Hello,

We make battery toys for supermarkets and toy chains. We want a toy warrior robot with a sword and a shield that walks forward on two moving legs, lights its eyes and shoulders and plays battle sounds. One press on its front starts it, the next stops it. We plan 100,000 a year. It is a cheap product, so every piece and every minute of assembly counts.

To fit our shelf box it may stand 320 mm to the top of the head. It may weigh 650 g with cells. It runs on two AA cells (IEC R6, 14.5 by 50.5 mm), so 3 V, at about 1.5 W, for two hours of play. On a hard floor and fresh cells it should make at least 40 mm a second. It must not topple on a 5 degree slope, however the arms are posed.

The head should turn 40 degrees each way and the arms lift 80 degrees forward from hanging. Every pose must hold with an accessory of 25 g in each hand. Sword and shield must fit either hand without tools.

Children will hold the legs while it walks, carry it by one hand, and lean on it with 100 N straight down. None of this may break it or trap a finger. It has to pass EN 71-1 and EN 62115. The cells may be reached only with a screwdriver, and the loosened screw must stay with the toy.

We have our own moulding hall, tool room, presses, wire forming, die casting, painting and electronics assembly, and the usual suppliers of turned, sintered, extruded and rubber parts, motors and hardware.

Regards

The designer's answer:

## What a child does to it

Walking is the light case. The hard ones are these:

- **Legs held:** the motor goes on pushing against them.
- **Carried by one hand:** 0.65 kg × 9.81 = 6.4 N through wrist, elbow and shoulder.
- **Leaned on:** 100 N, at worst all on one leg.
- **Arm out with the shield:** 25 g at about 120 mm is 0.03 N m. With the arm's own weight I take 0.06 N m at the shoulder.

## Making two legs walk on one motor

| Choice | Option | Verdict |
|---|---|---|
| Gait | Lift each foot in turn | The weight must shift sideways over the other foot at each step. This needs a second motion |
| | Driven wheels in the feet | Drive must pass down two swinging legs, and the legs only pretend to walk |
| | **Rocking legs on one-way wheels** | One crankshaft, both feet always on the floor |
| Sole | Foot fixed to the leg | At 6.8° and a 51 mm wheelbase, one wheel lifts 6 mm |
| | **Foot on leg and parallel link** | The sole stays level |
| Reduction | Single-start worm, 153 to 1 | At module 0.5 the wheel is over 76 mm across and stands fore and aft, in a belt under 50 mm deep |
| | **Four spur stages** | Narrow and upright, fits the torso |

A crank pin at 3 mm radius works in a slot 25 mm from the hip, so the leg rocks about atan(3/25) = 6.8° each way. With 117 mm from hip to ankle, the stroke is 2 × 117 × sin 6.8° = 28 mm. The two cranks are opposed. A flat on the shaft keys them, so they can't be fitted in step.

Each foot has two 14 mm wheels with twelve ratchet teeth. The axle lies in a slot with 1.1 mm of travel. When the foot pushes back, the wheel moves onto a fixed tooth and locks. When the foot swings forward, it moves clear and rolls. I estimate that 6 mm of each stroke is lost before the wheels lock, so one turn gives 2 × 22 = 44 mm.

## From 12,000 rpm to 76

Three stages of 10 to 36 teeth and one of 11 to 36 give 3.6³ × 3.27 = 153 to 1. The size 130 motor runs free at 12,300 rpm and stalls at 3.5 mN m. At 65 % efficiency the crank gets 80 rpm free and 0.0035 × 153 × 0.65 = 0.35 N m at stall. Walking needs an estimated 0.02 N m, which leaves about 76 rpm, or 44 × 76 / 60 = 56 mm/s.

If the legs are held without a clutch, stall torque puts 0.35 / 0.0108 = 32 N on the last teeth. At module 0.6, 3.6 mm width and a form factor of 0.3 that is 50 MPa, and acetal bears only about 30 again and again. So the last gear runs free on the crankshaft and drives it through a spring-loaded toothed clutch. The clutch slips at about 0.07 N m greased and 0.11 N m dry, which holds the teeth to under 20 MPa.

A child can also twist a leg by hand. At 7.2°, just past the stride, a slot in the leg meets the link shaft and spares the crank. Twisted back from the end of its stride, though, the leg finds the crank at dead centre and the clutch can't slip. That load on the crank pin is still to be worked out.

## Hips that take a lean

Both legs hang on one 5 mm steel shaft, and both links on a 4 mm shaft 20 mm behind it. The sides of the pelvis stand 0.2 mm clear of these shafts. Under a push they come down on them, so the load passes from shell to shafts directly. With 100 N on one leg and the hip shaft alone, the lever from the pelvis wall to the middle of the foot is about 15 mm: 1,500 N mm / 12.3 mm³ = 122 MPa, and the steel yields above 300. The leg's inner bearing, 3.2 mm long, sees at most 100 / (5 × 3.2) = 6 MPa. The 1.6 mm pelvis wall sees more: 100 × 45 / 30 = 150 N, or 150 / (5 × 1.6) = 19 MPa. ABS yields at about 40.

## Arms and head that stay where they are put

Click detents give only fixed poses and wear, and plastic squeezed on plastic relaxes. Instead, a rubber O-ring is squeezed 0.35 mm in each of these joints, which also takes up moulding scatter. Neck, shoulders and arm swivels share one ring size, 14 × 1.5 mm; the elbows use 7 × 1.5 mm. I expect 0.3 N m at the shoulder against the 0.06 needed, to be tested.

Neck and shoulder spigots have an 11 mm bore for the lamp leads, and stops keep the leads from being twisted off. Sword and shield have the same 6 mm split peg, which snaps into either fist.

## Cells, sound and leads

A 50.5 mm cell doesn't lie across the 31 mm pelvis, and the gearbox leaves too little depth there for one standing up. The cells therefore go across the upper back, 214 mm up. That raises the centre of mass; whether the slope allows it stays open.

One board beside the gearbox is to carry the voice chip, the motor transistor and a resettable fuse; the model has only its sockets yet. Seven plugs face the open chest, and the front shell carries no lead. The start switch sits in the front of the gearbox, behind the belt button.

## Materials and processes

At 100,000 a year moulds pay for themselves, and colour comes from the resin wherever it can.

| Pieces | Material | Process and what it asks |
|---|---|---|
| Shells, arm posts, visor, feet, links, gearbox, shield, trim | ABS | Injection moulding; walls mostly 1.6 mm, draft, halves that hold bearings on their seam |
| Fists, hand plates, sword | ABS | Moulded, then sprayed metallic grey |
| Eye and shoulder lenses | PC | Moulded |
| Gears, clutch plate, cranks, wheels | Acetal | Moulded; runs on steel with little grease |
| Tyres | TPE | Moulded |
| Crankshaft, hip and link shafts | Steel 23MnB4, nickel | Cold headed; collars upset from the wire |
| Clutch and cell springs | Spring steel | Coiled |
| Cell contacts | Steel DC01, nickel | Stamped |
| Board | FR4 | Etched and placed |

Motor, speaker, switches, lamps, O-rings, dowel pins, connectors and screws are bought. Gear shafts and wheel axles are the same 2 × 20 mm pin.

## Assembly and service

1. Load motor, gears, clutch, shafts and start switch into one gearbox half. Close it and press on the cranks.
2. Build the feet, close each leg round its strut, link and knee cap, and push the legs onto the shafts.
3. Close head and arms round their lamps and joints.
4. Fit contacts, speaker, main switch and board in the back shell. Lay in mechanism, arms and head, and plug in the leads.
5. Set the belt button and close the chest with six screws from behind.
6. Put in the cells, screw the door on, and plug sword and shield into the fists.

For service, those six screws give access to the mechanism, the board and the leads. The cell door has one screw, which a washer keeps in the door.

## Check against the brief

| Target | Verdict |
|---|---|
| 320 mm tall | Met: 291 mm to the crest |
| 650 g with cells | Estimate 471 g, below the limit. To be weighed |
| 3 V, 1.5 W, 2 h | 0.5 A × 2 h = 1 Ah; a good alkaline AA gives about 1.5 Ah at that current. To be tested |
| 40 mm/s | 56 mm/s calculated; rests on the estimated 6 mm loss. To be tested |
| 5° slope, any pose | Estimate 8° with both arms stretched forward as far as the elbows allow. The sum is still to be shown, with the atan(0.7/16) = 2.5° it leans before the toe skid lands. To be tested |
| Head 40°, arms 80° | Met: 45° each way, 90° forward |
| Poses hold with 25 g | Margin of five expected at the shoulder; elbows and swivels not worked out yet. To be tested |
| Accessories fit either hand | Met: the same 6 mm peg on both, the same hole in both fists |
| One press starts and stops; lights, sounds | Provided for; to be tested with the chip |
| Legs held | Clutch slips at about 0.11 N m when dry, less when greased. A leg twisted at dead centre still to be worked out, endurance to be tested |
| Carried by a hand, 100 N lean | Hip shaft calculated; the whole path to be tested |
| Fingers, EN 71-1, EN 62115 | Gaps between moving pieces to be worked out in every pose. To be tested |
| Cells behind a captive screw | Drawn: 2.6 mm thread behind a 2 mm washer hole. The washer's fingers can spring, so its hold is to be tested |
| Cheap | Not costed, nor assembly timed: both due before release. Seven pairs of handed pieces add tooling, 34 screws add minutes |

Weak spots:

- The high cells and outstretched arms leave the least margin when it leans forward. If the sum falls below 5°, the toe skids must reach further ahead.
- The clutch torque depends on grease.
- The sole clears the floor by 2 mm and the toe skid by 0.7 mm, so it is a toy for hard floors, not for deep carpet.

design.py (build123d, millimetres) builds the pieces and their assembly, and ends with product, the parts list, where each made piece names the folder of its shop programs. Its other words: bodies: what moves as one, the first standing still; joins: how the copies of a body hold; joints: a tree, each at 0 in the pose drawn; stops: copies that meet at the end of a range; loops: pins that close a linkage; couples: gears, screws, belts and cables; followers: pushed along until they touch; rolls: how it runs on the floor; cables: drawn only; order: each copy with the way it comes from, and how far; show: about six seconds of the product at work; along: threaded on before the wire is fixed; yearly: how many are made in a year; spec: the ratings, loads, sizes and flows of such a product; drives: what moves each axis; tools: tool points with their payload. Part 1 of 4:

FILE: design.py
"""Walking toy warrior robot with sword and shield: one motor rocks both legs, and ratchet wheels in the soles carry it forward."""
import math
from bisect import bisect
from functools import cache
from itertools import accumulate

from build123d import *


# Every half shell lies on its seam (the XY plane) with Y along the limb, and is drawn from the mould along Z.
# Rows of a smooth body are (y, x from, x to, height, fullness); corners of a faceted one are (x, y, height).

# Moulding and fastening
WALL, RIB, DRAFT, RIB_DRAFT = 1.6, 1.2, 1.0, 0.6
COVE, ROOT_R = WALL / 2, WALL / 4  # inside radii: between walls, and at the roots of ribs
SHUT_OFF = 3  # the lean of an opening's edge, where the halves of the mould shut on each other
LINE, LINE_DEPTH = 0.8, 0.4  # engraved panel lines
CORNER, STRAIGHT = 42, 12  # a curved outline flows through points with less turn and shorter sides than these
REACH, ALL = 40, (-math.inf, math.inf)  # ribs and cutters run out to here, past every wall
PLAY, SNUG, PRESS, GLUE_GAP, LEAD_IN = 0.1, 0.04, 0.04, 0.05, 0.5  # on the diameter: PLAY where it turns, SNUG where a ground pin stands still
SCREW_D, SCREW_LENGTH, PILOT_D, CLEAR_D, BOSS_D, WELL_D, NEST = 2.6, 8, 2.1, 2.9, 5.2, 5.5, 1.2
BOARD_SCREW, BOARD_PILOT_D, PILOT_DEPTH = (2.3, 6), 1.8, 12
SCREW_SEAT = NEST + WALL
PIN_D, PIN_LENGTH, ANKLE_PIN_D, ANKLE_PIN_LENGTH = 2, 20, 3, 16  # gear shafts, wheel axles and ankle pins
PIN_ROOM = 0.6  # a pocket is this much longer than its pin, which ISO 2338 allows 0.5 over

# Axes
NECK_Z, SHOULDER_X, SHOULDER_Z = 240, 58, 224
SPLAY, UPPER_ARM, FOREARM = 10, 41, 57
LEG_X, LEG_Y, LEG_LENGTH, ANKLE_Z = 30, 6, 117, 25
HIP_AT, LINK_AT = -10, 10  # pivots of leg and levelling link, from the middle of the leg; the front one stands under the body's weight
CRANK_ARM, CRANK_BEARING, CRANK_THROW = 25, 70, 3  # the crank lies this far from the hip, up and back at this angle
STRIDE = math.degrees(math.atan(CRANK_THROW / CRANK_ARM))
HIP_STOP = 7.2  # just past the stride, the leg's slot ends on the link shaft and spares the crank
HIP_Z = ANKLE_Z + LEG_LENGTH * math.cos(math.radians(STRIDE))
HIP_UPRIGHT = ANKLE_Z + LEG_LENGTH
NECK_TURN, SWIVEL_TURN, SHOULDER_RANGE, ELBOW_RANGE = 45, 45, (-90, 30), (45, 95)
LEFT, RIGHT = 1, -1
POSE = {LEFT: dict(shoulder=16, swivel=4, elbow=63), RIGHT: dict(shoulder=3, swivel=0, elbow=89)}
SWORD_TURN = 30

# Friction spigot of neck, shoulders and swivels: an O-ring 14 x 1.5 in a journal, behind it a flange with a stop lug
RING_BORE, RING_CORD, RING_SQUEEZE, JOURNAL_D, JOURNAL_LENGTH, SPIGOT_BORE = 14, 1.5, 0.35, 16, 4, 11
FLANGE_D, FLANGE_T, LUG_W, LUG_R, STOP_W, SEAT_GAP = 19, 3, 10, 12.8, 3.5, 0.2
BEARING_D = RING_BORE + 2 * (RING_CORD - RING_SQUEEZE)

# Helmet: rows are (height, half width, depth, fullness)
HELMET_FRONT = [(245, 16.5, 22.5, 1.9), (252, 19.5, 24, 1.9), (260, 21.5, 25, 1.9), (268, 22, 25.2, 2), (275, 21, 23.6, 2.1), (281, 17.9, 19.9, 2.1), (285, 13.3, 14.8, 2.1), (287.8, 5.5, 6.5, 2)]
HELMET_BACK_DEPTHS = [15, 19, 22, 23, 22.3, 19.3, 14.3, 6]
FACE = [(0, 268.2, 23.3), (10.5, 272.3, 19.6), (16.6, 262.7, 14), (13.3, 255.8, 16.6), (14, 253, 14.4), (2.4, 247.2, 21)]
FACE_BEVEL = [(0, 271.2, 26.2), (11.7, 275.6, 21.2), (18.2, 263.2, 15.2), (14.4, 255.8, 18.4), (14.9, 252.5, 16), (2.6, 246.5, 23.2)]
HOOD = [(11, 272), (14.6, 266.5), (15.2, 272), (16.5, 276.3), (19, 279.8), (24, 282), (24, 292)]
HOOD_BACK = [(14, 252), (14.8, 266.5)]
CHIN = [(1.6, 249.5, 23.7), (2.6, 245.7, 23.1), (1.7, 249.6, 22.3), (2.7, 245.6, 21.3)]
EAR = [(20, 265.5, 14), (23, 262.7, 13), (22, 267.3, 0), (24.3, 264, 0), (22.5, 249, 0), (20.5, 256, 15.5), (19.5, 247, 11.5), (17, 245.8, 13), (17.8, 256, 17.3), (18.5, 245.3, 0), (14, 266, 0), (14, 245.2, 0), (14.4, 246, 14)]
EAR_MOUTH, EAR_MOUTH_H = [(11.5, 246.4), (16.8, 246.4), (18, 255), (11.5, 255)], 9.8  # the hollow of each cheek opens into the dome, so that the wall between them ends in a land
EAR_DOME, EAR_BACK = ((249.8, 21, 23, 4, 2), (253.3, 19.8, 24.1, 11.3, 2), (256.8, 19.8, 25, 12.5, 2), (260.3, 19.8, 25, 11.3, 2), (263.8, 20.8, 24.5, 4, 2)), 0.75  # the dome is highest at the seam
CHEEK_VENTS, VENT_PITCH, VENT_COUNT = (16.4, 246.4), 1.9, 5
EYE, EYE_SLIT = [(3, 262.9), (9.4, 265.9), (10.4, 264.3), (4.2, 261.3)], (-4, 4, 262.2, 262.7)  # a lit slit joins the eyes
CREST = [(0, 19.3, 289.8), (6, 13.5, 290), (11.4, 14, 284.8), (2.3, 23.6, 279), (7, 20, 282.8), (5.5, -4, 290.6), (9.6, 7, 288.2), (7.6, 0, 289.6), (4.8, -13.5, 288.3), (8, -4, 283), (6.3, -14, 281), (4.6, -17.8, 280), (10, 7, 283), (11.7, 14, 279), (2.5, 23.8, 275.5)]
CREST_SEAT_AT, CREST_SEAT = (0, -0.2, 269.1), (20.4, 25.7, 23.6)
CREST_PEG_D, CREST_PEG_END = 3.6, 283
HELMET_SCREWS, HEAD_LAMP = [(-10, 277), (10, 277)], (0, 262)
NECK_D, NECK_RIB_X, VISOR_RIM, VISOR_TOP, VISOR_T = 25, 4, 9, 273.6, 1.3
EYE_LENS_FACE = WALL + PLAY + VISOR_T + 0.05

# Torso
CHEST = [(179, 26, 19.5, 2.3), (184, 29.5, 21, 2.2), (190, 34, 23, 2.1), (200, 39.5, 26.3, 2), (210, 46, 28.7, 1.9), (222, 50, 29.3, 1.9), (232, 48, 27.3, 1.9), (237, 43, 24.5, 2), (NECK_Z - SEAT_GAP, 36, 21, 2.1)]
BACK_DEPTHS = [22.5, 23, 24, 26, 27, 27, 25, 22, 19]
WAIST, WAIST_BACK = [(166, 27.5, 19, 2.3), (175, 27, 18.5, 2.3), (186, 26.5, 18.5, 2.3)], 3.5
SEAT_X = 41.8
YOKE = [(0, SEAT_X - 0.2), (16.8, SEAT_X - 0.6), (18, 38), (19.5, 29), (19.3, 23), (14, 17)]
PECTORAL = [(3, 204), (7, 199.5), (9.5, 195), (24, 199.3), (37, 204.5), (47, 209), (47, 220), (3, 210)]
PECTORAL_FACE = [(2.5, 205), (10, 200), (31, 208), (46, 216), (46, 243), (26, 243), (16, 229), (2.5, 229)]
COLLAR_AT, COLLAR_LEAN = (13, 222), 54
COLLAR = ((-1.5, -27.8, 27.8, 32, 2.4), (2.5, -26.8, 26.8, 32.3, 2.4), (8.5, -22, 22, 29.8, 2.2))
CHEST_FRAME = [(8, 234, 33), (12, 229.5, 33), (6.3, 205, 33)]
CHEST_PLATE, CHEST_PLATE_Z, CHEST_PEG = [(6.3, 229), (8, 221.5), (4, 210.5)], 32.2, (0, 221)
STERNUM = [(5, 203, 30.3), (4.3, 197.5, 28.7)]
ABDOMEN = [(0, 199, 27.8), (14.5, 195.5, 24), (9, 182, 21.8), (0, 179.8, 23)]
FLANK_RIBS = [[(21.5, 199.5, 22.5), (24.5, 199.5, 21), (14.5, 184.5, 20.3), (13, 186, 21.3)], [(26.5, 200.5, 20), (28.5, 201, 18.5), (29.5, 189.5, 12.5), (27.8, 189, 14)]]
FLANK_PLATES = [[(32, 201.5, 16.5), (40.2, 204.5, 6.5), (38.3, 197, 3.5), (33.3, 195, 12.8)], [(30.5, 193.5, 13.5), (36, 195.5, 6), (34.3, 190, 3.5), (29.8, 188.3, 11.3)]]
BELT = [(32, 173.5, 0), (30.5, 173.3, 9), (18, 173.1, 17.5), (0, 173, 21), (37.5, 158, 0), (36, 158, 9), (19, 158, 19), (0, 158, 21), (35, 144.3, 0), (33, 144.9, 10), (16, 145.3, 19)]
BELT_BACK = [(32, 173.5, 0), (29, 173.2, 14), (15, 179.6, 26), (15.4, 180.4, 0), (37.5, 158, 0), (34.5, 158, 20), (17, 158, 26), (35, 144.3, 0), (33, 145.5, 21.5), (16, 145.7, 26)]
BUCKLE = [(15.5, 172, 21), (0, 172, 23.5), (9.5, 154.5, 22.5), (0, 154.5, 23.3)]
HIP_PLATE = [(22, 163.5, 22.5), (33, 168, 13.5), (36.3, 157.5, 13), (21.3, 150.5, 22.3)]
HIP_STRAP = [(20, 159, 21.3), (20.5, 150, 21.6), (13.2, 145, 21.3), (12, 152.5, 22)]
PELVIS = [(15.5, 160, 0), (15.2, 159.5, 18.5), (15.2, 145, 18.5), (15.5, 121.5, 0), (15, 122.5, 14), (11.3, 118, 14), (11.5, 116.5, 0)]
PELVIS_BACK = [(15.5, 160, 0), (15, 159.5, 24), (15, 126, 24), (15.5, 121.5, 0), (11, 119, 19), (11.5, 116.5, 0)]
GROIN_PLATES = [[(7.5, 151.5, 23.5), (9, 144.5, 23.5)], [(10, 141.3, 22), (10, 137.8, 21.7)], [(9.3, 138, 20.7), (6.8, 122, 18)]]
GROIN_VENTS = [(3.8, 132.8), (3.6, 130.1), (3.4, 127.4), (3.2, 124.7)]
CROTCH = [(5, 118, 0), (4.5, 118, 6), (1.8, 113, 0), (1.5, 113.3, 3)]
HEM_X = 15.7  # the belt is open underneath from here outward
BELT_HEM = [(HEM_X, 110), (HEM_X, 145.9), (40, 157.2), (60, 157.2), (60, 110)]
BELT_HEM_BACK = [(HEM_X, 110), (HEM_X, 145.9), (30, 154.4), (40, 157.3), (60, 157.3), (60, 110)]
HIP_WEB = [(14.6, 145), (14.6, 152)]  # it carries the side of the pelvis on upward, where the torso rests on the two shafts
BUTTON_Z, BUTTON_W, BUTTON_H, BUTTON_FACE, BUTTON_SEAT, BUTTON_GAP = 161.5, 16, 10, 25.5, 20.5, 0.4
STEM_W, STEM_T = 4.4, 1.8  # the button's flat stem
TORSO_SCREWS = [(s * x, z) for x, z in ((21, 236), (23, 188), (7.5, 123.6)) for s in (-1, 1)]

# Back: a bay for two AA cells (IEC R6, 14.5 x 50.5), speaker and main switch
CELL_D, CELL_LENGTH, CELL_PITCH, BAY_Z, BAY_FLOOR, BAY_RIM, BAY_HALF = 14.3, 50.3, 15.2, 214, 15.3, 30.2, 28.1
CELL_Y, CELL_ZS = BAY_FLOOR + 7.3, (BAY_Z - CELL_PITCH / 2, BAY_Z + CELL_PITCH / 2)
BAY = (-BAY_HALF, BAY_HALF, BAY_Z - CELL_PITCH, BAY_Z + CELL_PITCH)
DOOR_SCREW, DOOR_TABS, DOOR_TAB_W, DOOR_LIP = (0, 194.5), (-12, 12), 7, BAY[3] + WALL + 0.7
KEEPER_D, KEEPER_T, WAIST_D, WAIST_LENGTH = 5, 0.5, 1.9, 2.2  # the washer closes on the waist of the door screw, which then lifts the door and stays in it
CONTACT_T, CONTACT_W, CONTACT_H, CONTACT_BACK, LIP_H, LIP_PROUD = 0.4, 9, 12, BAY_HALF - 0.05, 9, 0.75
TAIL_W, TAIL_NECK, TAIL_BEND_R, TAIL_LEG, TAIL_HOLE_D, TAIL_HOLE_AT = 3.6, 1.45, 0.4, 3.5, 1.2, 1.7
CELL_SPRING_D, CELL_SPRING_WIRE, CELL_SPRING_FREE, CELL_SPRING_COILS = 4.6, 0.45, 8.2, 4
CELL_TIP = CONTACT_BACK - CONTACT_T
CELL_SPRING_FITTED = 2 * CELL_TIP - CELL_LENGTH
SPEAKER_Z, SPEAKER_D, SPEAKER_SEAT = 161, 27, 23.4
SWITCH_Z, SWITCH_BODY, SWITCH_SEAT, SWITCH_TRAVEL = 131, (12.7, 6.7, 6.5), 22.4, 2.2
SWITCH_KNOB, SWITCH_PITCH, SWITCH_PIN = 3.9, 4.7, 4
TACT_BODY, TACT_HEIGHT, TACT_TRAVEL, TACT_TAG_X, TACT_TAG = (6, 6, 3.5), 4.3, 0.3, 2.25, 2.5

# Board: it stands in the back shell beside the gearbox, with its sockets toward the open chest
BOARD_X, BOARD_Z, BOARD_W, BOARD_H, BOARD_T, BOARD_CORNER, BOARD_BACK = 23.5, 212, 21, 37, 1.2, 4, 8.2
BOARD_FACE, BOARD_SCREWS = BOARD_BACK - BOARD_T, [(16.5, 227), (23.5, 200.5)]
# JST connectors: pitch, width, depth and height of the socket, height with its plug, ways, hole in the board
CONNECTORS = {"PH": (2, 5.9, 4.5, 6, 8, 2, 0.75), "ZH": (1.5, 4.5, 3.5, 4.5, 5.8, 2, 0.73), "ZH3": (1.5, 6, 3.5, 4.5, 5.8, 3, 0.73)}
CONNECTOR_USES = {"PH": "Power", "ZH": "Signal", "ZH3": "Start"}  # the start switch has three ways, one of them empty, so that its plug fits no other socket
SOCKET_WALL, PIN_ROW = 0.45, 0.5  # the pins stand this far above the middle of the socket
SOCKETS = {"supply": ("PH", 17, 207.5), "motor": ("PH", 17, 220), "eyes": ("ZH", 24, 227), "left lamp": ("ZH", 30.5, 227), "right lamp": ("ZH", 24, 221.5), "speaker": ("ZH", 16.5, 201.5), "start": ("ZH3", 17.25, 196.5)}
WIRE_D, POWER_WIRE_D, WIRE_BEND = 0.8, 1, 3.5

# Gearbox, seen from the left: three stages of 10 to 36 teeth in module 0.5 and an output stage of 11 to 36 in module 0.6 make 153 to 1
WHEEL_TEETH, SHIFT, BACKLASH = 36, 0.35, 0.08
FINE, COARSE = (0.5, 10), (0.6, 11)  # module, and teeth of the pinion
STAGES, MESH_ANGLES = (COARSE, FINE, FINE, FINE), (100, 115, 100, 90)
WHEEL_W, PINION_W, STAGE_STEP, THIRD_X, OUTPUT_W, OUTPUT_X = 2.5, 4, 3.5, -2, 3.6, -7.2
PINION_WIDTHS = (THIRD_X - OUTPUT_X + 0.2, PINION_W, PINION_W)
GEAR_HUB_D, GEAR_RIM_D, GEAR_BOSS_D, PINION_HUB_D = 6.6, 13.6, 3.9, 4
CASE_HALF, CASE_FRONT, MOTOR_FACE = 10.6, -9.2, 1
CASE = [(CASE_FRONT, 136), (21, 136), (21, 147), (18, 154), (18, 172), (16, 192), (7.3, 198), (7.3, 221.5), (-3.5, 221.5), (-7, 229.2), (-13, 229.2), (-17, 221.7), (-17, 194), (CASE_FRONT, 172)]
CASE_SCREWS, CRADLE_ZS = [(6, 146), (11.5, 189.5), (-10, 224.7)], (141, 200)
TACT_BASE, STEM_GUIDE = 0.05 - CASE_FRONT, 17
MOTOR_W, MOTOR_FLATS, MOTOR_LENGTH, MOTOR_TAB, MOTOR_SHAFT_D, MOTOR_SHAFT_LENGTH = 20, 15, 25, 7.6, 2, 9.5
CRANKSHAFT_D, CRANKSHAFT_FLAT, CRANKSHAFT_HALF, COLLAR_X, COLLAR_D, COLLAR_T = 4, 1.2, 16.8, 6.4, 6, 1.2  # the flat lies this far from the axis
CRANK_D, CRANK_HUB_D, CRANK_SEAT, CRANK_FACE, CRANK_PIN_D = 11.4, 8, CASE_HALF + 0.3, 18.2, 5
CLUTCH_D, CLUTCH_HUB_D, CLUTCH_TEETH, CLUTCH_RISE, CLUTCH_FLANK = 15, 7, 6, 0.8, 45
SPRING_D, SPRING_WIRE, SPRING_FREE, SPRING_COILS = 5.6, 0.6, 16, 8
SPRING_FITTED = COLLAR_X - OUTPUT_X - OUTPUT_W
HIP_SHAFT_D, HIP_SHAFT_LENGTH, LINK_SHAFT_D, LINK_SHAFT_LENGTH, HIP_COLLAR_T = 5, 74, 4, 68, 1.6

# Shoulder, about the middle of its ball
BALL_R, BALL_SEAT, BALL_STRETCH = 20.5, SHOULDER_X - SEAT_X - SEAT_GAP, 27
PAD = ((-15, -22, 24, 17.5, 2.3), (-9, -24, 26, 20.8, 2.4), (-1, -24, 24.5, 22, 2.6), (10, -22, 19, 20.6, 2.9), (20, -20, 13.6, 18, 2.9), (29.5, -17, 8.9, 14.5, 2.8), (34, -13, 5.7, 10.5, 2.5), (36, -10, 2.8, 6, 2.3))
PAD_EDGE = [(-3, 39), (-0.7, 30), (2, 20), (3.6, 13), (2.2, 9), (-2, 7.2), (-5.8, 4), (-7.5, -1.5), (-5.5, -7), (-0.5, -9.8), (5, -8.5), (9, -5.8), (13, -4.5), (17, -5.5), (19.3, -9), (20, -13), (30, -13), (30, 39)]
LENS_AT, LENS_TILT, LENS_LENGTH, LENS_WIDTH, LENS_SKIRT, LENS_RISE, LENS_FLANGE, LENS_T = (14, 11.5), 26, 41, 25, 2.4, 7.6, 1.3, 1.3
SHOULDER_DISC, DISC_D, DISC_FACE = (0.5, -1.5), 12.5, 23.4
SHOULDER_SCREWS, LAMP_SETBACK = [(-7, 10), (8.5, -1.5)], 7.5
POST_D, POST_SEAT, TRUNNION_D, TRUNNION_END, ELBOW_RING_BORE = 19, 17.5, 9, 14.4, 7
HORN = [(1.5, -12.8), (4.3, -10), (6, -3.2)]  # below the elbow axis; its bevel is the stop of the opened arm

# Forearm, from the elbow axis
FOREARM_TOP = [(15.5, 8, 0), (14, 7, 9), (17.5, 2, 0), (16.7, 1, 10), (12, 0, 15.5), (11.5, -12, 17), (17.5, -27, 0), (16.7, -26, 10), (11, -27, 16.5), (14, -41.5, 0), (13, -41.3, 8), (9, -41.2, 12)]
FOREARM_BOTTOM = [(15.5, 8, 0), (13, 7, 12), (17.5, 2, 0), (16.7, 1, 10), (9.5, 1, 17.5), (17.5, -27, 0), (16.7, -26, 9), (9, -27, 18), (14, -41.5, 0), (13, -41.3, 8), (8, -41.2, 13)]
ELBOW_CAP = ((-39, 6, 13.5, 6, 2.2), (-27, 5, 20, 11.5, 2.2), (-12, 5, 23.5, 14, 2.3), (-2, 8, 23.5, 13.5, 2.3), (5, 11, 21.5, 10, 2.2), (9.5, 13.5, 18.5, 4, 2))
SLEEVE = [(16.3, 7, 0), (14.7, 6.3, 9.4), (18.3, 2, 0), (17.5, 1, 10.4), (12.5, -0.3, 16.2), (11.9, -12, 17.9), (18.4, -25, 0), (17.6, -24.5, 10.4), (11.5, -26.5, 17.6)]
ARM_DISC_Y, ARM_DISC_D, WRIST_Y, WRIST_W = -22, 19, -41.5, 12
ELBOW_DISC_D, ELBOW_DISC_FACE, WRIST_BOSS_D, WRIST_BOSS_FACE = 15, 19.2, 10.5, 18.6
FOREARM_SCREWS = [(0, -19), (0, -31)]

# Fist, about its grip: x down the grip, y toward the wrist, z toward the back of the hand
FIST_HALF, FIST_BACK, FIST_POCKET, FIST_PEG, GRIP_D = 13, 11, 10.6, (0, 8.4), 6
GRIP_BARB, GRIP_SLIT, GRIP_SLIT_END = 0.35, 1.3, 1
FIST_HOLLOW, HOLLOW_FLOOR = [(-8, -4.5), (-4.5, -9), (4.1, -9), (4.1, 6), (-8, 6)], 12
FINGER = [(-13.6, 0), (-13.1, 6.5), (-11.3, 10.5), (-13, -5), (-11.2, -9.5), (-8, -12.7), (-3.5, -14.2), (7, -14.2), (9, 0), (8, 10.5)]

# Leg, standing upright: (height, front, back, outer half width, inner half width, outer and inner fullness)
LEG = [(26, -15.5, 29.5, 21, 21, 2.6, 2.6), (38, -16.5, 31.5, 23.3, 23.3, 2.6, 2.6), (50, -16, 31.5, 24, 24, 2.5, 2.5), (62, -14.5, 29.5, 22.5, 22.3, 2.4, 2.4), (74, -13, 25, 19.3, 18.8, 2.4, 2.4), (84, -13.5, 21, 17, 16.3, 2.4, 2.4),
       (95, -17, 18, 17, 15.3, 2.5, 2.6), (108, -17.5, 16.5, 17, 14.3, 2.5, 3), (118, -18.5, 16.5, 17.5, 13.6, 2.4, 3.3), (130, -20.5, 17.5, 18.3, 13.5, 2.3, 3.6), (140, -20, 17.5, 17.3, 13.5, 2.2, 3.6), (148, -15.5, 16, 13, 13.2, 2.2, 3.4),
       (153, -9, 11.5, 7, 12, 2, 3), (155, -3, 5, 3, 10, 2, 2.6)]
SHIN_GUARD = ((28, -22, 10, 17, 2.4), (38, -21.9, 10, 17, 2.4), (41, -21.8, 10, 17, 2.4), (43.5, -20.6, 10, 16.9, 2.4), (46, -21.3, 10, 16.7, 2.3), (49, -19.8, 10, 16.4, 2.3), (51.5, -20.4, 10, 16, 2.3), (55, -19.7, 9, 15.5, 2.3), (62, -18.2, 8, 14, 2.2), (70, -16, 4, 11, 2.1), (77.5, -12.4, -3, 5, 2))
SHIN_GUARD_CORE = ((28, -21.8, 10, 17, 2.4), (50, -19.9, 10, 16.2, 2.3), (64, -17.7, 7, 13.3, 2.2), (77.5, -12.4, -3, 5, 2))  # the same without its ripples
HEM = [(-30, 39), (-15, 36), (-4, 30.5), (6, 29), (40, 29), (40, 15), (-30, 15)]
THIGH_PAD = [(-25, 148.5), (-14, 147.5), (-11.8, 145), (-11, 141), (-11.8, 135), (-14, 128), (-16.8, 122), (-19, 119.8), (-25, 118.5)]
SHIN_PLATE = [(-25, 72), (-14.2, 71), (-13, 67), (-12.3, 60), (-11.3, 47), (-9, 27), (-25, 27)]
CALF_PANEL = [(-1.5, 94), (-2.5, 78), (3.2, 68.8), (2.2, 60), (4, 38), (8, 32), (36, 32), (36, 94)]
MESH_TOP, MESH_FOOT, MESH_CELLS, MESH_W = (-9.7, 68), (-6.9, 45.5), 6, 3.4
KNEE_Z, KNEE_D, KNEE_BEVEL = 103, 21, 1.6
KNEE_BAND = [(-22.5, 105.7, 0), (-22, 115, 0), (-21.8, 105.9, 6), (-21.3, 114.5, 6), (-15, 102.5, 15), (-14.5, 111, 14.5), (-5, 96.5, 18), (-4, 106, 18), (-3, 95, 0), (-2, 110, 0), (-17, 117, 0), (-16.5, 116.3, 7)]
KNEE_WINDOW, KNEE_BACK = [(0, 104.8), (8.5, 104.5), (13.3, 96.5), (10.6, 88.5), (5.7, 82.8), (0, 82.5)], 8
KNEE_CAP = [(0, 104.4, 21.4), (5.3, 104.2, 20.1), (8.2, 104.2, 18), (0, 95, 20.1), (6.5, 95.5, 18.2), (10.3, 96.3, 15.6), (13, 96.5, 12.3), (0, 88.5, 17.7), (6, 88.7, 15.6), (10.3, 88.7, 11.8), (0, 82.9, 14.6), (5.5, 83.1, 13.3)]
KNEE_TABS = [(104, 108), (79.6, 83.5)]
STRUT_SCREW, LEG_SCREWS, STRUT_PEG, LEG_DOWELS = (0, 50.5), [(-13.2, 59.5), (-6, 120)], (0, 68), [(22, 56)]
TAB_AT, TAB_W, TAB_ROOT, TAB_FACE, TAB_T = -4, 14, 157, 11.5, 2.4
TAB = [(-10.7, 155.5), (2.7, 155.5), (6, 167.5), (4.5, 172.5), (0.5, 174.4), (-4.5, 173), (-7, 169)]
LINK_W, LINK_T, LINK_WEB, LINK_EYE_D, LINK_GUIDE_Z, ANKLE_HUB_D = 7, 8, 1.8, 8.4, 130, 7.4
STRUT_W, STRUT_DEPTH, STRUT_WEB, STRUT_FLANGE, STRUT_FLARE = 11.8, 10, 3.2, 1.7, 44

# Foot, from the floor under the ankle
SOLE_Z, SOLE_EDGE, DECK_Z = 2, 3.4, 7.5  # the sole is bevelled all round, up to its edge
FOOTPRINT = [(13, -37), (17.5, -31), (19.6, -8), (19.6, 26), (14, 39)]
FOOT_BODY = [(19.6, 14, DECK_Z), (11.5, -34, 17), (16, -28.5, 18.5), (19.2, -8, 24), (19.2, 4, 24), (10, -23, 25.5)]
# The collar follows the inside of the shin. The middle of the cup stands too close behind it for a finger, its wings too far to nip one, and the heel stays 12 under the hem at its sides
FOOT_COLLAR = [(14, -27, DECK_Z), (18.3, -8, DECK_Z), (19.1, 6, DECK_Z), (17.8, 16.5, DECK_Z), (14.8, 21.2, DECK_Z), (11.9, 23.9, DECK_Z), (8.3, 25.7, DECK_Z), (3.6, 26.7, DECK_Z), (13, -25, 22), (10, -18.5, 32.5),
               (7, -15.2, 38), (12.5, -8.8, 37), (16.8, -3, 36), (18.4, 6, 35.5), (17, 16, 35.5), (14.1, 20.6, 35.5), (11.4, 23.2, 35.5), (8, 24.9, 35.5), (3.5, 25.8, 35.5)]
FOOT_HEEL = [(18.6, 4, DECK_Z), (18.4, 4.2, 11.5), (19.4, 26, 11.5), (13.9, 38.8, 11.5), (8, 18, 16.5), (8, 38.3, 16.5)]
HEEL_CUP, HEEL_CUP_T, HEEL_CUP_TOP = [(0, 35), (6.8, 35), (8.3, 37.4), (13.9, 37.4)], 2, 35.5
TOE_PLATES = [[(8.5, -37.1, DECK_Z), (6.5, -35.6, 17), (6.5, -30, 20.8), (9, -27, DECK_Z)], [(7.5, -31.5, 18), (7, -30.3, 22.5), (7.5, -23, 26), (8, -23, 18)],
              [(4.6, -27, 21), (10.2, -25.3, 21), (12.4, -21.5, 21), (4.4, -25.8, 27), (9.2, -24.3, 27.3), (11.3, -21.4, 27.5), (9.5, -19, 29), (10, -18.5, 21)]]
BUMPER = [(13.8, -40.9, SOLE_Z), (18.7, -34.6, SOLE_Z), (21.7, -8, SOLE_Z), (21.7, 26, SOLE_Z), (12.6, 45, SOLE_Z), (14.5, -42.3, SOLE_EDGE), (19.8, -35.5, SOLE_EDGE), (22.3, -8, SOLE_EDGE), (22.3, 26, SOLE_EDGE), (13, 46, SOLE_EDGE),
          (14.4, -42.1, 6), (19.7, -35.4, 6), (13.7, -40.3, DECK_Z), (18.7, -34.3, DECK_Z), (21.6, -8, DECK_Z), (21.6, 26, DECK_Z), (12, 45, DECK_Z)]
SKID_Z = 0.7  # under the toe a skid runs on down to here, and catches the toy when it leans forward; its ramp rides over joints in the floor
TOE_SKID = [BUMPER[5], (13.8, -41.9, 1.3), (13.6, -40.9, SKID_Z), (13.6, -39.7, SKID_Z), (BUMPER[5][0], -39.5, SOLE_EDGE)]
SIDE_GUARD = [(21.2, -33.4, SOLE_Z), (25, -21.8, SOLE_Z), (25, 13.3, SOLE_Z), (15.4, -33.3, SOLE_Z), (15.4, 13.4, SOLE_Z), (22, -34.5, SOLE_EDGE), (26, -22, SOLE_EDGE), (26, 14, SOLE_EDGE), (15, -34.4, SOLE_EDGE), (15, 14.1, SOLE_EDGE),
              (21, -34, 10), (22, -16, 21), (21, -14.5, 23), (21.3, -7, 23), (22.2, -6.5, 21), (23.6, 13.5, 12.5), (21.5, 13.3, 16.5), (15.3, -33.9, 11), (15.5, -14.5, 23), (15.5, -7, 23), (15.5, 13.2, 16.5)]
HEEL_GUARD = [(23, 18.7, SOLE_Z), (21.2, 33.8, SOLE_Z), (12, 53.2, SOLE_Z), (23.8, 18, SOLE_EDGE), (22, 34, SOLE_EDGE), (12.5, 54, SOLE_EDGE), (23.5, 18.5, 9), (18.6, 33.5, 33), (17, 38.5, 33), (11.5, 43.5, 33), (17.3, 35, 36), (12.5, 41.5, 36)]
TOE_PANEL = [(5.2, -37.6, DECK_Z), (4.2, -36.4, 15), (5.2, -36, DECK_Z), (4.2, -35, 15.5)]  # raised instead of sunk, so that it draws
GUARD_SLOTS = (-21, -13, -5)
WHEEL_YS, TYRE_D, TYRE_BORE, HUB_D, TYRE_W, RATCHET_W, RATCHET_TEETH, RATCHET_D, RATCHET_DEPTH, WHEEL_SHIFT = (-24, 27), 14, 8.7, 9, 7, 3, 12, 12.4, 1, 1.1
THRUST_D, THRUST_END, WELL_HALF = 4.4, 6, 6.2  # a boss at each end of the wheel keeps the tyre off the well and the tooth
GATE_BOSS_D, GATE_RELIEF_W, GATE_ROOM = 9, 5.2, 0.6  # the boss that carries the wheel's gates bears beside a relief of the well; the other hidden gates have as much room
FOOT_GATE = (FOOTPRINT[2][0], 9)
FOOT_SCREWS, FOOT_NEST, CHEEK_X = [(-13.5, 1), (13.5, 1)], 0.8, 5.4
RETAINER_SCREW, RETAINER_PEGS = (0, 0), [(0, -12), (0, 13)]

# Sword, from the middle of its ring: (across, along)
BLADE, TIP_R = [(0.3, 126), (-2.2, 125), (-11.5, 38.5), (-8.7, 32), (0.5, 23.4), (11.3, 34.3)], 1.3
BLADE_FLAT = [(-0.6, 112), (-1.8, 112), (-6.5, 39), (-5, 33), (0.5, 27.5), (7.5, 36)]
BLADE_LINES = [[(-1, 96), (0.6, 90), (0.6, 78), (-1.5, 74), (-1.5, 60), (-3.5, 56)], [(2.3, 68), (5.2, 44.4), (-0.1, 38.8)]]
HILT, HILT_T = [(-8, 34), (-7, 29), (-3.8, 21.5), (-3.8, 4), (4, 3.5), (12.4, 7.7), (11.5, 15.2), (5.5, 18.5), (5.5, 23), (8, 25), (8, 31)], 4.6
HILT_LINES = [[(3.5, 9), (7.5, 11.5), (9.5, 9.5)], [(5.2, 27), (2.8, 23), (2.8, 17), (8.8, 14)]]
CRESCENT_AT, CRESCENT_D, CRESCENT_T, CRESCENT_LINE_D = (0.5, 22), 19, 2.8, 14
GRIP_RIBS = (15, 16.8)
RING_D, RING_HOLE, RING_THICK, RING_ABOVE_GRIP = 16, 8.5, 8, 27

# Shield, from the notch between its horns
SHIELD = [(-122, 14, 8, 2.2), (-90, 22, 18.5, 2.3), (-58, 30, 25.5, 2.5), (-35, 37, 28.5, 2.8), (-12, 40.5, 29, 3), (12, 39, 27.5, 2.9), (42, 33, 20, 2.5)]
SHIELD_EDGE = [(5, 0), (6.6, 5.3), (15, 14), (17.4, 30.8), (18, 32.2), (19.3, 32.8), (20.8, 32.2), (23.8, 29), (26.5, 20), (31.5, 11.5), (35, 3), (36.5, -8), (35, -19), (31, -28), (25, -36.3), (22.3, -59), (20.5, -64), (14.5, -84), (5, -112), (3, -114)]
SHIELD_LAND = [(19, 18.5), (14, 19.8), (8, 18), (-2, 15.8), (-8, 15.6), (-14, 16.5), (-24, 19), (-32, 21.3), (-40, 22.2), (-48, 20.3), (-59, 17.5), (-66, 16.9), (-77, 14)]  # seen from the side: it blunts the steep rim
SHIELD_PANEL = [(5.7, -0.9), (7.4, 4.7), (15.5, 13.5), (22, 7), (26.5, -2), (28.5, -12), (27.5, -21.3), (23.5, -17.6), (9.6, -30.5), (8.4, -61.5), (12.3, -68), (4.5, -93)]
SHIELD_Y = [(0, -19.3), (2.2, -19.1), (22, -3.3), (23.8, -6.9), (5.9, -25), (1.7, -86.5), (0, -86.5)]
SHIELD_DASHES = [[(23.7, -20), (26, -22.7), (15.6, -32.6), (13.2, -30.2)], [(11.7, -33.6), (15, -35.2), (14.3, -47.7), (11.1, -44.5)], [(10.8, -49.3), (14.1, -52), (12.9, -64), (10.1, -61)]]
SHIELD_BACKING = [(0, -6), (23, -1), (27, -22), (16.5, -35), (14, -66), (3.5, -89), (0, -89)]
SHIELD_PEGS, SHIELD_SOCKETS, SOCKET_D, SOCKET_FACE = [(0, -11), (-6.8, -56), (6.8, -56)], (-20, -36), 4, 20
SHIELD_PEG_D, SHIELD_PEG_ROOM = 2.6, 0.5  # the first peg places the inlay, the second clocks it in a slot, the third has room all round
SHIELD_UP, SHIELD_AHEAD = 36, 5  # the notch above the grip; the back of the arch ahead of it


# ---------------------------------------------------------------- shapes that many pieces share
def tan(degrees):
    return math.tan(math.radians(degrees))


def polar(radius, degrees, centre=(0, 0)):
    return centre[0] + radius * math.cos(math.radians(degrees)), centre[1] + radius * math.sin(math.radians(degrees))


def flipped(points):
    return [(-x, *rest) for x, *rest in reversed(points)]


def both(points):
    """A half outline completed by its mirror image."""
    return list(points) + [p for p in flipped(points) if p[0]]


def box(x0, x1, y0, y1):
    return [(x0, y0), (x1, y0), (x1, y1), (x0, y1)]


def grown(outline, by):
    """The polygon with every side moved outward."""
    sides = [Vector(b) - Vector(a) for a, b in zip(outline, outline[1:] + outline[:1])]
    turn = math.copysign(1, sum(Vector(p).cross(s).Z for p, s in zip(outline, sides)))
    normals = [Vector(s.Y, -s.X).normalized() * turn for s in sides]
    return [tuple(Vector(p) + (m + n) * (by / (1 + m.dot(n))))[:2] for p, m, n in zip(outline, normals[-1:] + normals, normals)]


def stroke(path, width):
    """The outline of a line of that width along the path."""
    ways = [(Vector(b) - Vector(a)).normalized() for a, b in zip(path, path[1:])]
    normals = [Vector(w.Y, -w.X) for w in ways]
    steps = [(m + n) * (width / 2 / (1 + m.dot(n))) for m, n in zip(normals[:1] + normals, normals + normals[-1:])]
    return [tuple(Vector(p) + s)[:2] for p, s in zip(path, steps)] + [tuple(Vector(p) - s)[:2] for p, s in zip(path, steps)][::-1]


def prism(outline, z0, z1, draft=DRAFT, on=Plane.XY):
    """The outline at z0, drawn to z1 and narrowing by the draft."""
    near, far = ([(*p, z) for p in ring] for ring, z in ((outline, z0), (grown(outline, -abs(z1 - z0) * tan(draft)), z1)))
    walls = [[near[k - 1], near[k], far[k], far[k - 1]] for k in range(len(near))]
    return on * Solid(Shell([Face(Wire.make_polygon(corners)) for corners in (near, far, *walls)]))


def curved_prism(outline, z0, z1, draft=DRAFT):
    """A prism whose sides flow through the outline's points; they break at corners and beside long straights."""
    count = len(outline)
    sides = [Vector(b) - Vector(a) for a, b in zip(outline, outline[1:] + outline[:1])]
    breaks = [k for k in range(count) if sides[k - 1].get_angle(sides[k]) > CORNER or max(sides[k - 1].length, sides[k].length) > STRAIGHT]
    runs = [[k % count for k in range(a, b + 1)] for a, b in zip(breaks, breaks[1:] + [breaks[0] + count])]

    def ring(points, z):
        return [Edge.make_spline([Vector(*points[k], z) for k in run], parameters=[0, *accumulate(sides[k].length for k in run[:-1])]) for run in runs]

    near, far = ring(outline, z0), ring(grown(outline, -abs(z1 - z0) * tan(draft)), z1)
    return Solid(Shell([Face(Wire(near)), Face(Wire(far)), *map(Face.make_surface_from_curves, near, far)]))


def turned(profile, on=Plane.XY):
    """The (radius, height) profile revolved about the plane's normal."""
    with BuildPart() as body:
        with BuildSketch(Plane.XZ):
            Polygon(*profile, align=None)
        revolve(axis=Axis.Z)
    return on * body.solid()


def peg(at, d, z0, z1, draft=0.0, on=Plane.XY):
    """A round of diameter d at z0, drawn to z1 and narrowing by the draft."""
    return turned([(0, z0), (d / 2, z0), (d / 2 - abs(z1 - z0) * tan(draft), z1), (0, z1)], on * Pos(*at))


def rib(path, z0, z1=REACH, thick=RIB):
    """A rib whose free edge is at z0; it thickens toward the wall."""
    return prism(stroke(path, thick), z0, z1, -RIB_DRAFT)


def facets(corners, inset=0.0):
    """The faceted body round these corners. With an inset, the room inside it, which is open at the seam."""
    with BuildPart() as body:
        ConvexPolyhedron(corners)
    if not inset:
        return body.solid()
    planes = [Plane(f.center(), z_dir=f.normal_at()).offset(1 if f.normal_at().Z < -0.9999 else -inset) for f in body.faces()]
    faces = []
    for plane in planes:
        ring = [plane.from_local_coords(p) for p in box(-500, 500, -500, 500)]
        for other in planes:
            heights = [(p - other.origin).dot(other.z_dir) * (other is not plane) for p in ring]
            steps = zip(ring, ring[1:] + ring[:1], heights, heights[1:] + heights[:1])
            ring = [p for a, b, g, h in steps for p in [a] * (g <= 1e-7) + ([a + (b - a) * (g / (g - h))] if min(g, h) < -1e-7 < 1e-7 < max(g, h) else [])]
        if len(ring) > 2:
            faces.append(Face(Wire.make_polygon(ring)))
    return Solid(Shell(faces))


def plate(corners, bevel=1.0, drop=1.5):
    """Corners of an armour plate: its face, a bevel round it, and drafted sides down to the seam."""
    middle = sum((Vector(c[:2]) for c in corners), Vector()) / len(corners)
    out = [(Vector(c[:2]) - middle).normalized() for c in corners]
    edge = [tuple(Vector(c) + o * bevel - Vector(0, 0, drop)) for c, o in zip(corners, out)]
    return [*corners, *edge, *(tuple(Vector(c[:2]) + o * (bevel + c[2] * tan(3))) for c, o in zip(corners, out))]


def between(rows, y):
    """The row at y, on curves that pass through the rows and never overshoot them."""
    y = min(max(y, rows[0][0]), rows[-1][0])
    k = min(bisect([r[0] for r in rows], y), len(rows) - 1) - 1
    rate = lambda j, i: (rows[j + 1][i] - rows[j][i]) / (rows[j + 1][0] - rows[j][0])
    blend = lambda p, q: 2 * p * q / (p + q) if p * q > 0 else 0
    slope = lambda j, i: blend(rate(max(j - 1, 0), i), rate(min(j, len(rows) - 2), i))
    h = rows[k + 1][0] - rows[k][0]
    t = (y - rows[k][0]) / h
    return [(1 + 2 * t) * (1 - t) ** 2 * rows[k][i] + t * t * (3 - 2 * t) * rows[k + 1][i] + h * t * (1 - t) * ((1 - t) * slope(k, i) - t * slope(k + 1, i)) for i in range(1, 5)]


def arch(y, x0, x1, height, fullness, base, lean):
    """One section of a smooth half body: fullness 2 is an ellipse, 4 nearly square. Its flanks leave the seam at four times the draft."""
    middle, half, rise = (x0 + x1) / 2, (x1 - x0) / 2, height - base
    tuck = min(tan(2 * DRAFT) * rise, half / 2)
    turns = [k * math.pi / 200 for k in range(201)]
    ups = [abs(math.sin(t)) ** (2 / fullness) * (0 < k < 200) for k, t in enumerate(turns)]
    fine = [Vector(middle + (half - tuck * u) * math.copysign(abs(math.cos(t)) ** (2 / fullness), math.cos(t)), y + lean * (base + rise * u), base + rise * u) for t, u in zip(turns, ups)]
    run = [0, *accumulate((b - a).length for a, b in zip(fine, fine[1:]))]
    spots = [(bisect(run, s := run[-1] * k / 10) - 1, s) for k in range(1, 10)]
    points = [fine[0], *(fine[i] + (fine[i + 1] - fine[i]) * ((s - run[i]) / (run[i + 1] - run[i])) for i, s in spots), fine[-1]]
    ends = [Vector(-tuck * 2, lean * way * rise, way * rise).normalized() * (run[-1] / 10) for way in (1, -1)]
    return Wire([Edge.make_spline(points, ends, parameters=list(range(11)), scale=False), Edge.make_line(fine[-1], fine[0])])


@cache
def hump(rows, inset=0.0, ruled=False):
    """The smooth half body through the rows. An inset gives the room inside it, open at the seam; a negative one, a skin above it."""
    y0, y1 = rows[0][0] + inset, rows[-1][0] - inset
    ball = {(inset * math.sin(k * math.pi / 12), inset * math.cos(k * math.pi / 12)) for k in range(-6, 7)}
    inner, outer = (max, min) if inset >= 0 else (min, max)

    def row(y):
        near = [(between(rows, y + dy), dz) for dy, dz in ball]
        return y, inner(r[0] + d for r, d in near), outer(r[1] - d for r, d in near), outer(r[2] - d for r, d in near), between(rows, y)[3]

    fine = [row(y0 + (y1 - y0) * k / 120) for k in range(121)]
    run = [0, *accumulate(math.hypot(b[0] - a[0], max(abs(v - u) for u, v in zip(a[1:4], b[1:4]))) for a, b in zip(fine, fine[1:]))]
    count = min(max(2 * len(rows), 4), 22)
    spots = [(min(bisect(run, s := run[-1] * k / count), 120) - 1, s) for k in range(count + 1)]
    even = [row(fine[i][0] + (fine[i + 1][0] - fine[i][0]) * (s - run[i]) / (run[i + 1] - run[i])) for i, s in spots]
    body = Solid.make_loft([arch(*r, -1.0 * (inset > 0), tan(DRAFT) * (y0 + y1 - 2 * r[0]) / (y1 - y0)) for r in even], ruled)
    seam, *others = body.faces().sort_by(Axis.Z)
    return body if ruled else Solid(Shell([Face(seam.outer_wire()), *others]))


def centred(rows):
    """Rows of a body that is symmetric about x = 0, from (y, half width, height, fullness)."""
    return tuple((y, -half, half, height, fullness) for y, half, height, fullness in rows)


def flattened(rows, factor):
    return tuple((y, x0, x1, height * factor, fullness) for y, x0, x1, height, fullness in rows)


def union(*bodies):
    *others, last = bodies
    return last.fuse(*others)


def relief(rows, lift, outlines, draft=DRAFT, level=0.0, form=prism):
    """Panels that stand `lift` proud of the smooth body; each outline is true at the given level."""
    sides = [form(grown(o, (level + 2) * tan(draft)), -2, REACH, draft) for o in outlines]
    return [s for side in sides for s in (hump(rows, -lift) & side).solids()]


def engraving(rows, outlines, depth=LINE_DEPTH):
    """Cutters for lines and shallow fields that follow the smooth body."""
    return union(*(prism(o, 1, REACH, 0) for o in outlines)).cut(hump(rows, depth)).solids()


def pair(shape):
    return [shape, shape.mirror(Plane.YZ)]


def above_seam(shape, level=0.0):
    return shape.split(Plane.XY.offset(level), Keep.TOP)


def hollowed(skin, room, inside=()):
    """The skin less its room, in which bosses and ribs are left standing."""
    return skin.cut(room.cut(*inside))


def about(level, by=0.2):
    return level - by, level + by

def inside_corners(part, x=ALL, y=ALL, z=ALL, turn=(50, 120), longer=0.0):
    """The edges within these limits (x to either side) where two faces meet in a hollow, turning by so many degrees."""
    within = lambda p: all(low <= v <= high for v, (low, high) in zip((abs(p.X), p.Y, p.Z), (x, y, z)))
    sides = {}
    for face in part.faces():
        for edge in face.edges():
            if all(within(edge @ (k / 4)) for k in range(5)) and edge.length > longer:
                sides.setdefault(edge, []).append((face.normal_at(edge @ 0.5), edge % 0.5))
    meeting = ((edge, *faces[0], faces[1][0]) for edge, faces in sides.items() if len(faces) == 2)
    return ShapeList(edge for edge, a, along, b in meeting if turn[0] < a.get_angle(b) < turn[1] and a.cross(along).dot(b) > 0)


def coved(room):
    """A room with all its corners rounded."""
    return room.offset_3d([], -COVE, kind=Kind.INTERSECTION).offset_3d([], COVE, kind=Kind.ARC)


def tube(at, d, bore, z0, z1=REACH):
    """A drafted boss whose free end is at z0. A screw's pilot hole ends before its pin gets too slender."""
    length = abs(z1 - z0)
    depth = min(length, PILOT_DEPTH) if (d, bore) == (BOSS_D, PILOT_D) else length
    floor, slope = z0 + math.copysign(depth, z1 - z0), tan(RIB_DRAFT)
    end = [(0, z1), (0, floor)] * (depth < length)
    return turned([(bore / 2, z0), (d / 2, z0), (d / 2 + length * slope, z1), *end, (bore / 2 - depth * slope, floor)], Plane.XY * Pos(*at))


def ellipsoid(x, y, z):
    return Solid.make_sphere(1).transform_geometry(Matrix([[x, 0, 0, 0], [0, y, 0, 0], [0, 0, z, 0], [0, 0, 0, 1]]))


def oval(length, width, z0, z1, at=(0, 0), along=0, draft=0.0):
    """A straight-sided slot or key, its length turned `along` degrees from X."""
    with BuildPart() as body:
        with BuildSketch(Plane.XY.offset(z0)), Locations(at):
            SlotOverall(length, width, rotation=along)
        extrude(amount=z1 - z0, taper=draft)
    return body.solid()


def bosses(places):
    return [tube(at, BOSS_D, PILOT_D, 0) for at in places]


def nests(places):
    """The ends of the bosses, which stand past the seam and locate the other half."""
    return [tube(at, BOSS_D - 0.3, PILOT_D, -NEST, 0.5) for at in places]


def well_walls(places, z0=0.0):
    return [peg(at, WELL_D + 2 * RIB, z0, REACH, -RIB_DRAFT) for at in places]


def wells(places):
    """Cutters: the socket of the nest, the screw's hole, and the well in which its head sinks."""
    profile = [(0, -1), (BOSS_D / 2 - 0.05, -1), (BOSS_D / 2 - 0.05, NEST), (CLEAR_D / 2, NEST), (CLEAR_D / 2, SCREW_SEAT), (WELL_D / 2, SCREW_SEAT), (WELL_D / 2 + REACH * tan(RIB_DRAFT), REACH), (0, REACH)]
    return [turned(profile, Plane.XY * Pos(*at)) for at in places]


def dowel(at, d=2.4, length=3.0):
    tip = d / 2 - length * tan(RIB_DRAFT)
    return turned([(0, -length), (tip - 0.3, -length), (tip, 0.3 - length), (d / 2, 0), (d / 2, 0.5), (0, 0.5)], Plane.XY * Pos(*at))


def axis_on_seam(at, toward):
    """A plane whose normal lies in the seam, `toward` degrees from X; its x points along the pull."""
    return Plane(origin=at, x_dir=(0, 0, 1), z_dir=polar(1, toward))


def spigot(on):
    """Journal with its O-ring groove, and flange; the shoulders are coned for draft."""
    r, root, g0, g1, end = JOURNAL_D / 2, RING_BORE / 2, JOURNAL_LENGTH / 2 - 1, JOURNAL_LENGTH / 2 + 1, JOURNAL_LENGTH + FLANGE_T
    return turned([(0, -1), (r, -1), (r, g0), (root, g0 + 0.05), (root, g1 - 0.05), (r, g1), (r, JOURNAL_LENGTH), (FLANGE_D / 2, JOURNAL_LENGTH + 0.08), (FLANGE_D / 2, end - LEAD_IN), (FLANGE_D / 2 - LEAD_IN, end + 0.02), (0, end + 0.3)], on)


def on_axis(on, u0, u1, s0, s1):
    """A rectangle in the seam: u across the plane's normal, s along it."""
    return [tuple(on.from_local_coords((0, u, s)))[:2] for u, s in box(u0, u1, s0, s1)]


def lug_rim(on):
    return peg((0, 0), 2 * LUG_R, 0, 10, on=on)


def seam_lug(on):
    """Half of a stop lug, on the flange and in the seam."""
    return prism(on_axis(on, RING_BORE / 2, LUG_R + 1, JOURNAL_LENGTH + 0.3, JOURNAL_LENGTH + FLANGE_T - 0.05), 0, LUG_W / 2) & lug_rim(on)


def bulkhead(on, half=13.0):
    """The thickened wall in which a journal turns."""
    return prism(on_axis(on, -half, half, -1, JOURNAL_LENGTH - SEAT_GAP), -2, REACH, -RIB_DRAFT)


def eased_mouth(r, start, end, on):
    """It widens a half bore toward the seam, so that the closing shells squeeze the O-ring and don't shave it."""
    depth, flare = r * 0.4, tan(20)
    return prism([(-1, r + LEAD_IN + flare), (depth, r + LEAD_IN - depth * flare - 0.1), (depth, depth * flare + 0.1 - r - LEAD_IN), (-1, -r - LEAD_IN - flare)], start, end, 0, on)


def bearing(on):
    return union(peg((0, 0), BEARING_D, -1.5, JOURNAL_LENGTH + 1, on=on), eased_mouth(BEARING_D / 2, -1.4, JOURNAL_LENGTH + 0.9, on))


def stop_block(on, angle):
    """Its sloping face takes the whole side of a lug that has turned this far from the seam."""
    side = lambda along, off=LUG_W / 2 + 0.03: polar(off, angle + 90, polar(along, angle))
    near, far = side(FLANGE_D / 2 - 1.1), side(LUG_R - 0.6)
    with BuildPart() as block:
        add(prism(on_axis(on, far[0] - STOP_W, far[0], JOURNAL_LENGTH - 0.5, JOURNAL_LENGTH + FLANGE_T), near[1], REACH, -RIB_DRAFT))
        add([peg((0, 0), FLANGE_D + 0.6, 0, 10, on=on), prism([p[::-1] for p in (side(0), side(LUG_R), side(LUG_R, 0), side(0, 0))], 0, 10, 0, on)], mode=Mode.SUBTRACT)
    return block.part


# ---------------------------------------------------------------- head
NECK_AXIS = axis_on_seam((0, NECK_Z), -90)


def helmet_rows(front):
    return centred(HELMET_FRONT if front else [(y, w, d, 2.1) for (y, w, _, _), d in zip(HELMET_FRONT, HELMET_BACK_DEPTHS)])


def helmet_form(front, inset=0.0):
    """Dome and neck; with an inset, their room and the wire way through the spigot."""
    r = NECK_D / 2 - inset
    neck = turned([(0, 0.6 - inset), (r, -0.4 - inset), (r, -9), (0, -9)], NECK_AXIS)
    stem = peg((0, 0), SPIGOT_BORE + 2 * (WALL - inset), -4, 8, on=NECK_AXIS) if inset else spigot(NECK_AXIS)
    ear = facets(EAR if front else [(x, y, z * EAR_BACK) for x, y, z in EAR], inset)
    return union(hump(helmet_rows(front), inset), above_seam(union(neck, stem), -1.0 * (inset > 0)), *pair(ear))


def face_opening():
    """Cutter of the visor's opening, with a bevel that follows the helmet."""
    edge, bevel = both(FACE), both(FACE_BEVEL)
    rings = [[(*p, VISOR_RIM + 1) for p in grown([c[:2] for c in edge], -0.75)], edge, bevel, [(*p, REACH) for p in grown([c[:2] for c in bevel], 0.4)]]
    return Solid.make_loft([Wire.make_polygon(ring) for ring in rings], ruled=True)


def ear_mouths():
    return pair(prism(EAR_MOUTH, -1, EAR_MOUTH_H, 3 * DRAFT))


def crest_socket():
    return peg((0, 0), CREST_PEG_D + PLAY, CREST_PEG_END - 3, 292, on=axis_on_seam((0, 0), 90))


def socket_rib():
    return prism(box(-3, 3, CREST_PEG_END + 0.5, 292), 0, 14, -DRAFT)


def helmet_skin(front):
    vent_x, vent_y = CHEEK_VENTS
    hood = [(0, 269), *HOOD] if front else HOOD_BACK + HOOD[2:]
    with BuildPart() as skin:
        add(helmet_form(front))
        add(relief(helmet_rows(front), 0.9, [both(hood)], form=curved_prism))
        add([seam_lug(NECK_AXIS), *pair(hump(EAR_DOME if front else flattened(EAR_DOME, 0.4)))])
        if front:
            add([s for k in range(VENT_COUNT) for s in pair(prism(box(vent_x - 1.6 - 0.1 * k, vent_x + 1.8, vent_y + k * VENT_PITCH, vent_y + k * VENT_PITCH + 1.3), 10, 14.7 + 0.85 * k, 1.5))])
            add(pair(prism(box(NECK_RIB_X - 0.5, NECK_RIB_X + 0.5, NECK_Z + 0.7, NECK_Z + 6), 11, NECK_D / 2 - 0.1, 3)))
    return skin.part


@cache
def make_helmet_front():
    with BuildPart() as helmet:
        add(hollowed(helmet_skin(True), helmet_form(True, WALL), bosses(HELMET_SCREWS) + [socket_rib()]))
        add([face_opening(), crest_socket(), *ear_mouths()], mode=Mode.SUBTRACT)
        add([facets(both(CHIN)), *nests(HELMET_SCREWS)])
    return helmet.part


@cache
def make_helmet_back():
    fingers = [rib([(s * 14.5, 262), (s * 19.3, 262)], PLAY - VISOR_RIM, 0.5, WALL) for s in (-1, 1)]  # they hold the visor in its bowl
    inside = well_walls(HELMET_SCREWS) + [socket_rib(), tube(HEAD_LAMP, 6.3, 3.9, 0)] + [rib([(s * 14.3, 262), (s * 24, 262)], 0, thick=1.9) for s in (-1, 1)]
    with BuildPart() as helmet:
        add(hollowed(helmet_skin(False), helmet_form(False, WALL), inside))
        add([*wells(HELMET_SCREWS), crest_socket(), prism(box(-1.3, 1.3, HEAD_LAMP[1] - 5, HEAD_LAMP[1]), -1, 8)], mode=Mode.SUBTRACT)
        add(fingers)
        mirror(about=Plane.XY, mode=Mode.REPLACE)
    return helmet.part


def visor_form(inset):
    top = prism(box(-30, 30, 240, VISOR_TOP - (inset - WALL - PLAY)), VISOR_RIM - (inset > WALL + PLAY), REACH, 3)
    return hump(helmet_rows(True), inset) & top


def eyes(grow=0.0):
    return [grown(o, grow) for o in (EYE, flipped(EYE))]


def eye_windows():
    return [prism(o, 15, REACH, -DRAFT) for o in (*eyes(), box(*EYE_SLIT))]


@cache
def make_visor():
    rows, outer = helmet_rows(True), WALL + PLAY
    lines = [stroke([(5, 251.5), (8.3, 253.5), (9.2, 257.2), (14, 261.5)], 0.6), stroke([(4.6, 257), (4.9, 258.8), (7.7, 260.2)], 0.6), stroke([(6, 267), (9.7, 269.8)], 0.6)]
    with BuildPart() as visor:
        add(hollowed(visor_form(outer), visor_form(outer + VISOR_T)))
        add(facets(both([(1.4, 250, 22.7), (1.8, 259, 24.3), (1.2, 261.7, 24.2), (3.4, 249.8, 20.9), (4.2, 259, 22.4), (2.2, 262, 22.7)])) - hump(rows, outer + 0.6))
        add(engraving(rows, [o for shape in lines for o in (shape, flipped(shape))], outer + 0.3), mode=Mode.SUBTRACT)
        add(eye_windows(), mode=Mode.SUBTRACT)
    return visor.part


@cache
def make_eye_lens():
    """It lies behind the visor and leads the lamp's light into both eyes."""
    rows, back = helmet_rows(True), EYE_LENS_FACE
    with BuildPart() as lens:
        add(hump(rows, back) & prism(box(-11.8, 11.8, 259.8, 267.3), 10, REACH))
        add(relief(rows, -WALL, eyes(-0.05), level=19))
        add(hump(rows, back + VISOR_T), mode=Mode.SUBTRACT)
    return lens.part


def crest_seat(lift=0.0):
    """The underside of the crest, which follows the dome."""
    return Pos(*CREST_SEAT_AT) * Rot(Y=90) * ellipsoid(*(r + lift for r in CREST_SEAT))


@cache
def make_crest():
    with BuildPart() as crest:
        add(facets(both([(x, -y, z) for x, y, z in CREST])))
        add(crest_seat(), mode=Mode.SUBTRACT)
        add(Pos(0, 0, CREST_PEG_END + 6.3) * dowel((0, 0), CREST_PEG_D, 6.3))
    return crest.part


# ---------------------------------------------------------------- torso
SHOULDER_AXIS = axis_on_seam((SEAT_X + SEAT_GAP, SHOULDER_Z), 180)


def chest_rows(front):
    return centred(CHEST if front else [(y, w, d, n + 0.2) for (y, w, _, n), d in zip(CHEST, BACK_DEPTHS)])


def between_arms(shapes, inset=0.0):
    """The chest ends in a flat at each shoulder."""
    return [s & prism(box(inset - SEAT_X, SEAT_X - inset, 170, 250), -2, REACH, RIB_DRAFT) for s in shapes]


def torso_form(front, inset=0.0):
    """Chest, shoulder yoke, collar, waist, belt and pelvis as one body; the rooms of the back's belt and pelvis have round corners."""
    yoke = turned([(r and r - inset, x - inset * (x > 40)) for r, x in YOKE] + [(0, YOKE[-1][1])], axis_on_seam((0, SHOULDER_Z), 0))
    collar = Pos(*COLLAR_AT) * Rot(Z=COLLAR_LEAN) * hump(COLLAR if front else flattened(COLLAR, 0.8), inset)
    waist = WAIST if front else [(y, w, d + WAIST_BACK, n) for y, w, d, n in WAIST]
    plates = [plate(both(p), 1.3, 2) for p in (CHEST_FRAME, BUCKLE, *GROIN_PLATES[::2])]
    hip = plate(HIP_PLATE, 1.3, 2)
    blocks = [both(BELT), both(PELVIS), *plates, hip, flipped(hip)] if front else [both(BELT_BACK), both(PELVIS_BACK)]
    with BuildPart() as form:
        add([coved(facets(b, inset)) if inset == WALL and not front else facets(b, inset) for b in blocks])
        add([*between_arms([hump(chest_rows(front), inset)], inset), hump(centred(waist), inset)])
        add(pair(above_seam(yoke, -1.0 * (inset > 0))))
        add(pair(collar))
    return form.part


def belt_hem(front):
    beside_pelvis = prism(box(HEM_X, 55, 115, 170), -1.5, REACH - 1, -RIB_DRAFT)
    return pair(prism(BELT_HEM if front else BELT_HEM_BACK, -2, REACH, -SHUT_OFF) & beside_pelvis)


def torso_bearings():
    return [bearing(NECK_AXIS), *pair(bearing(SHOULDER_AXIS))]
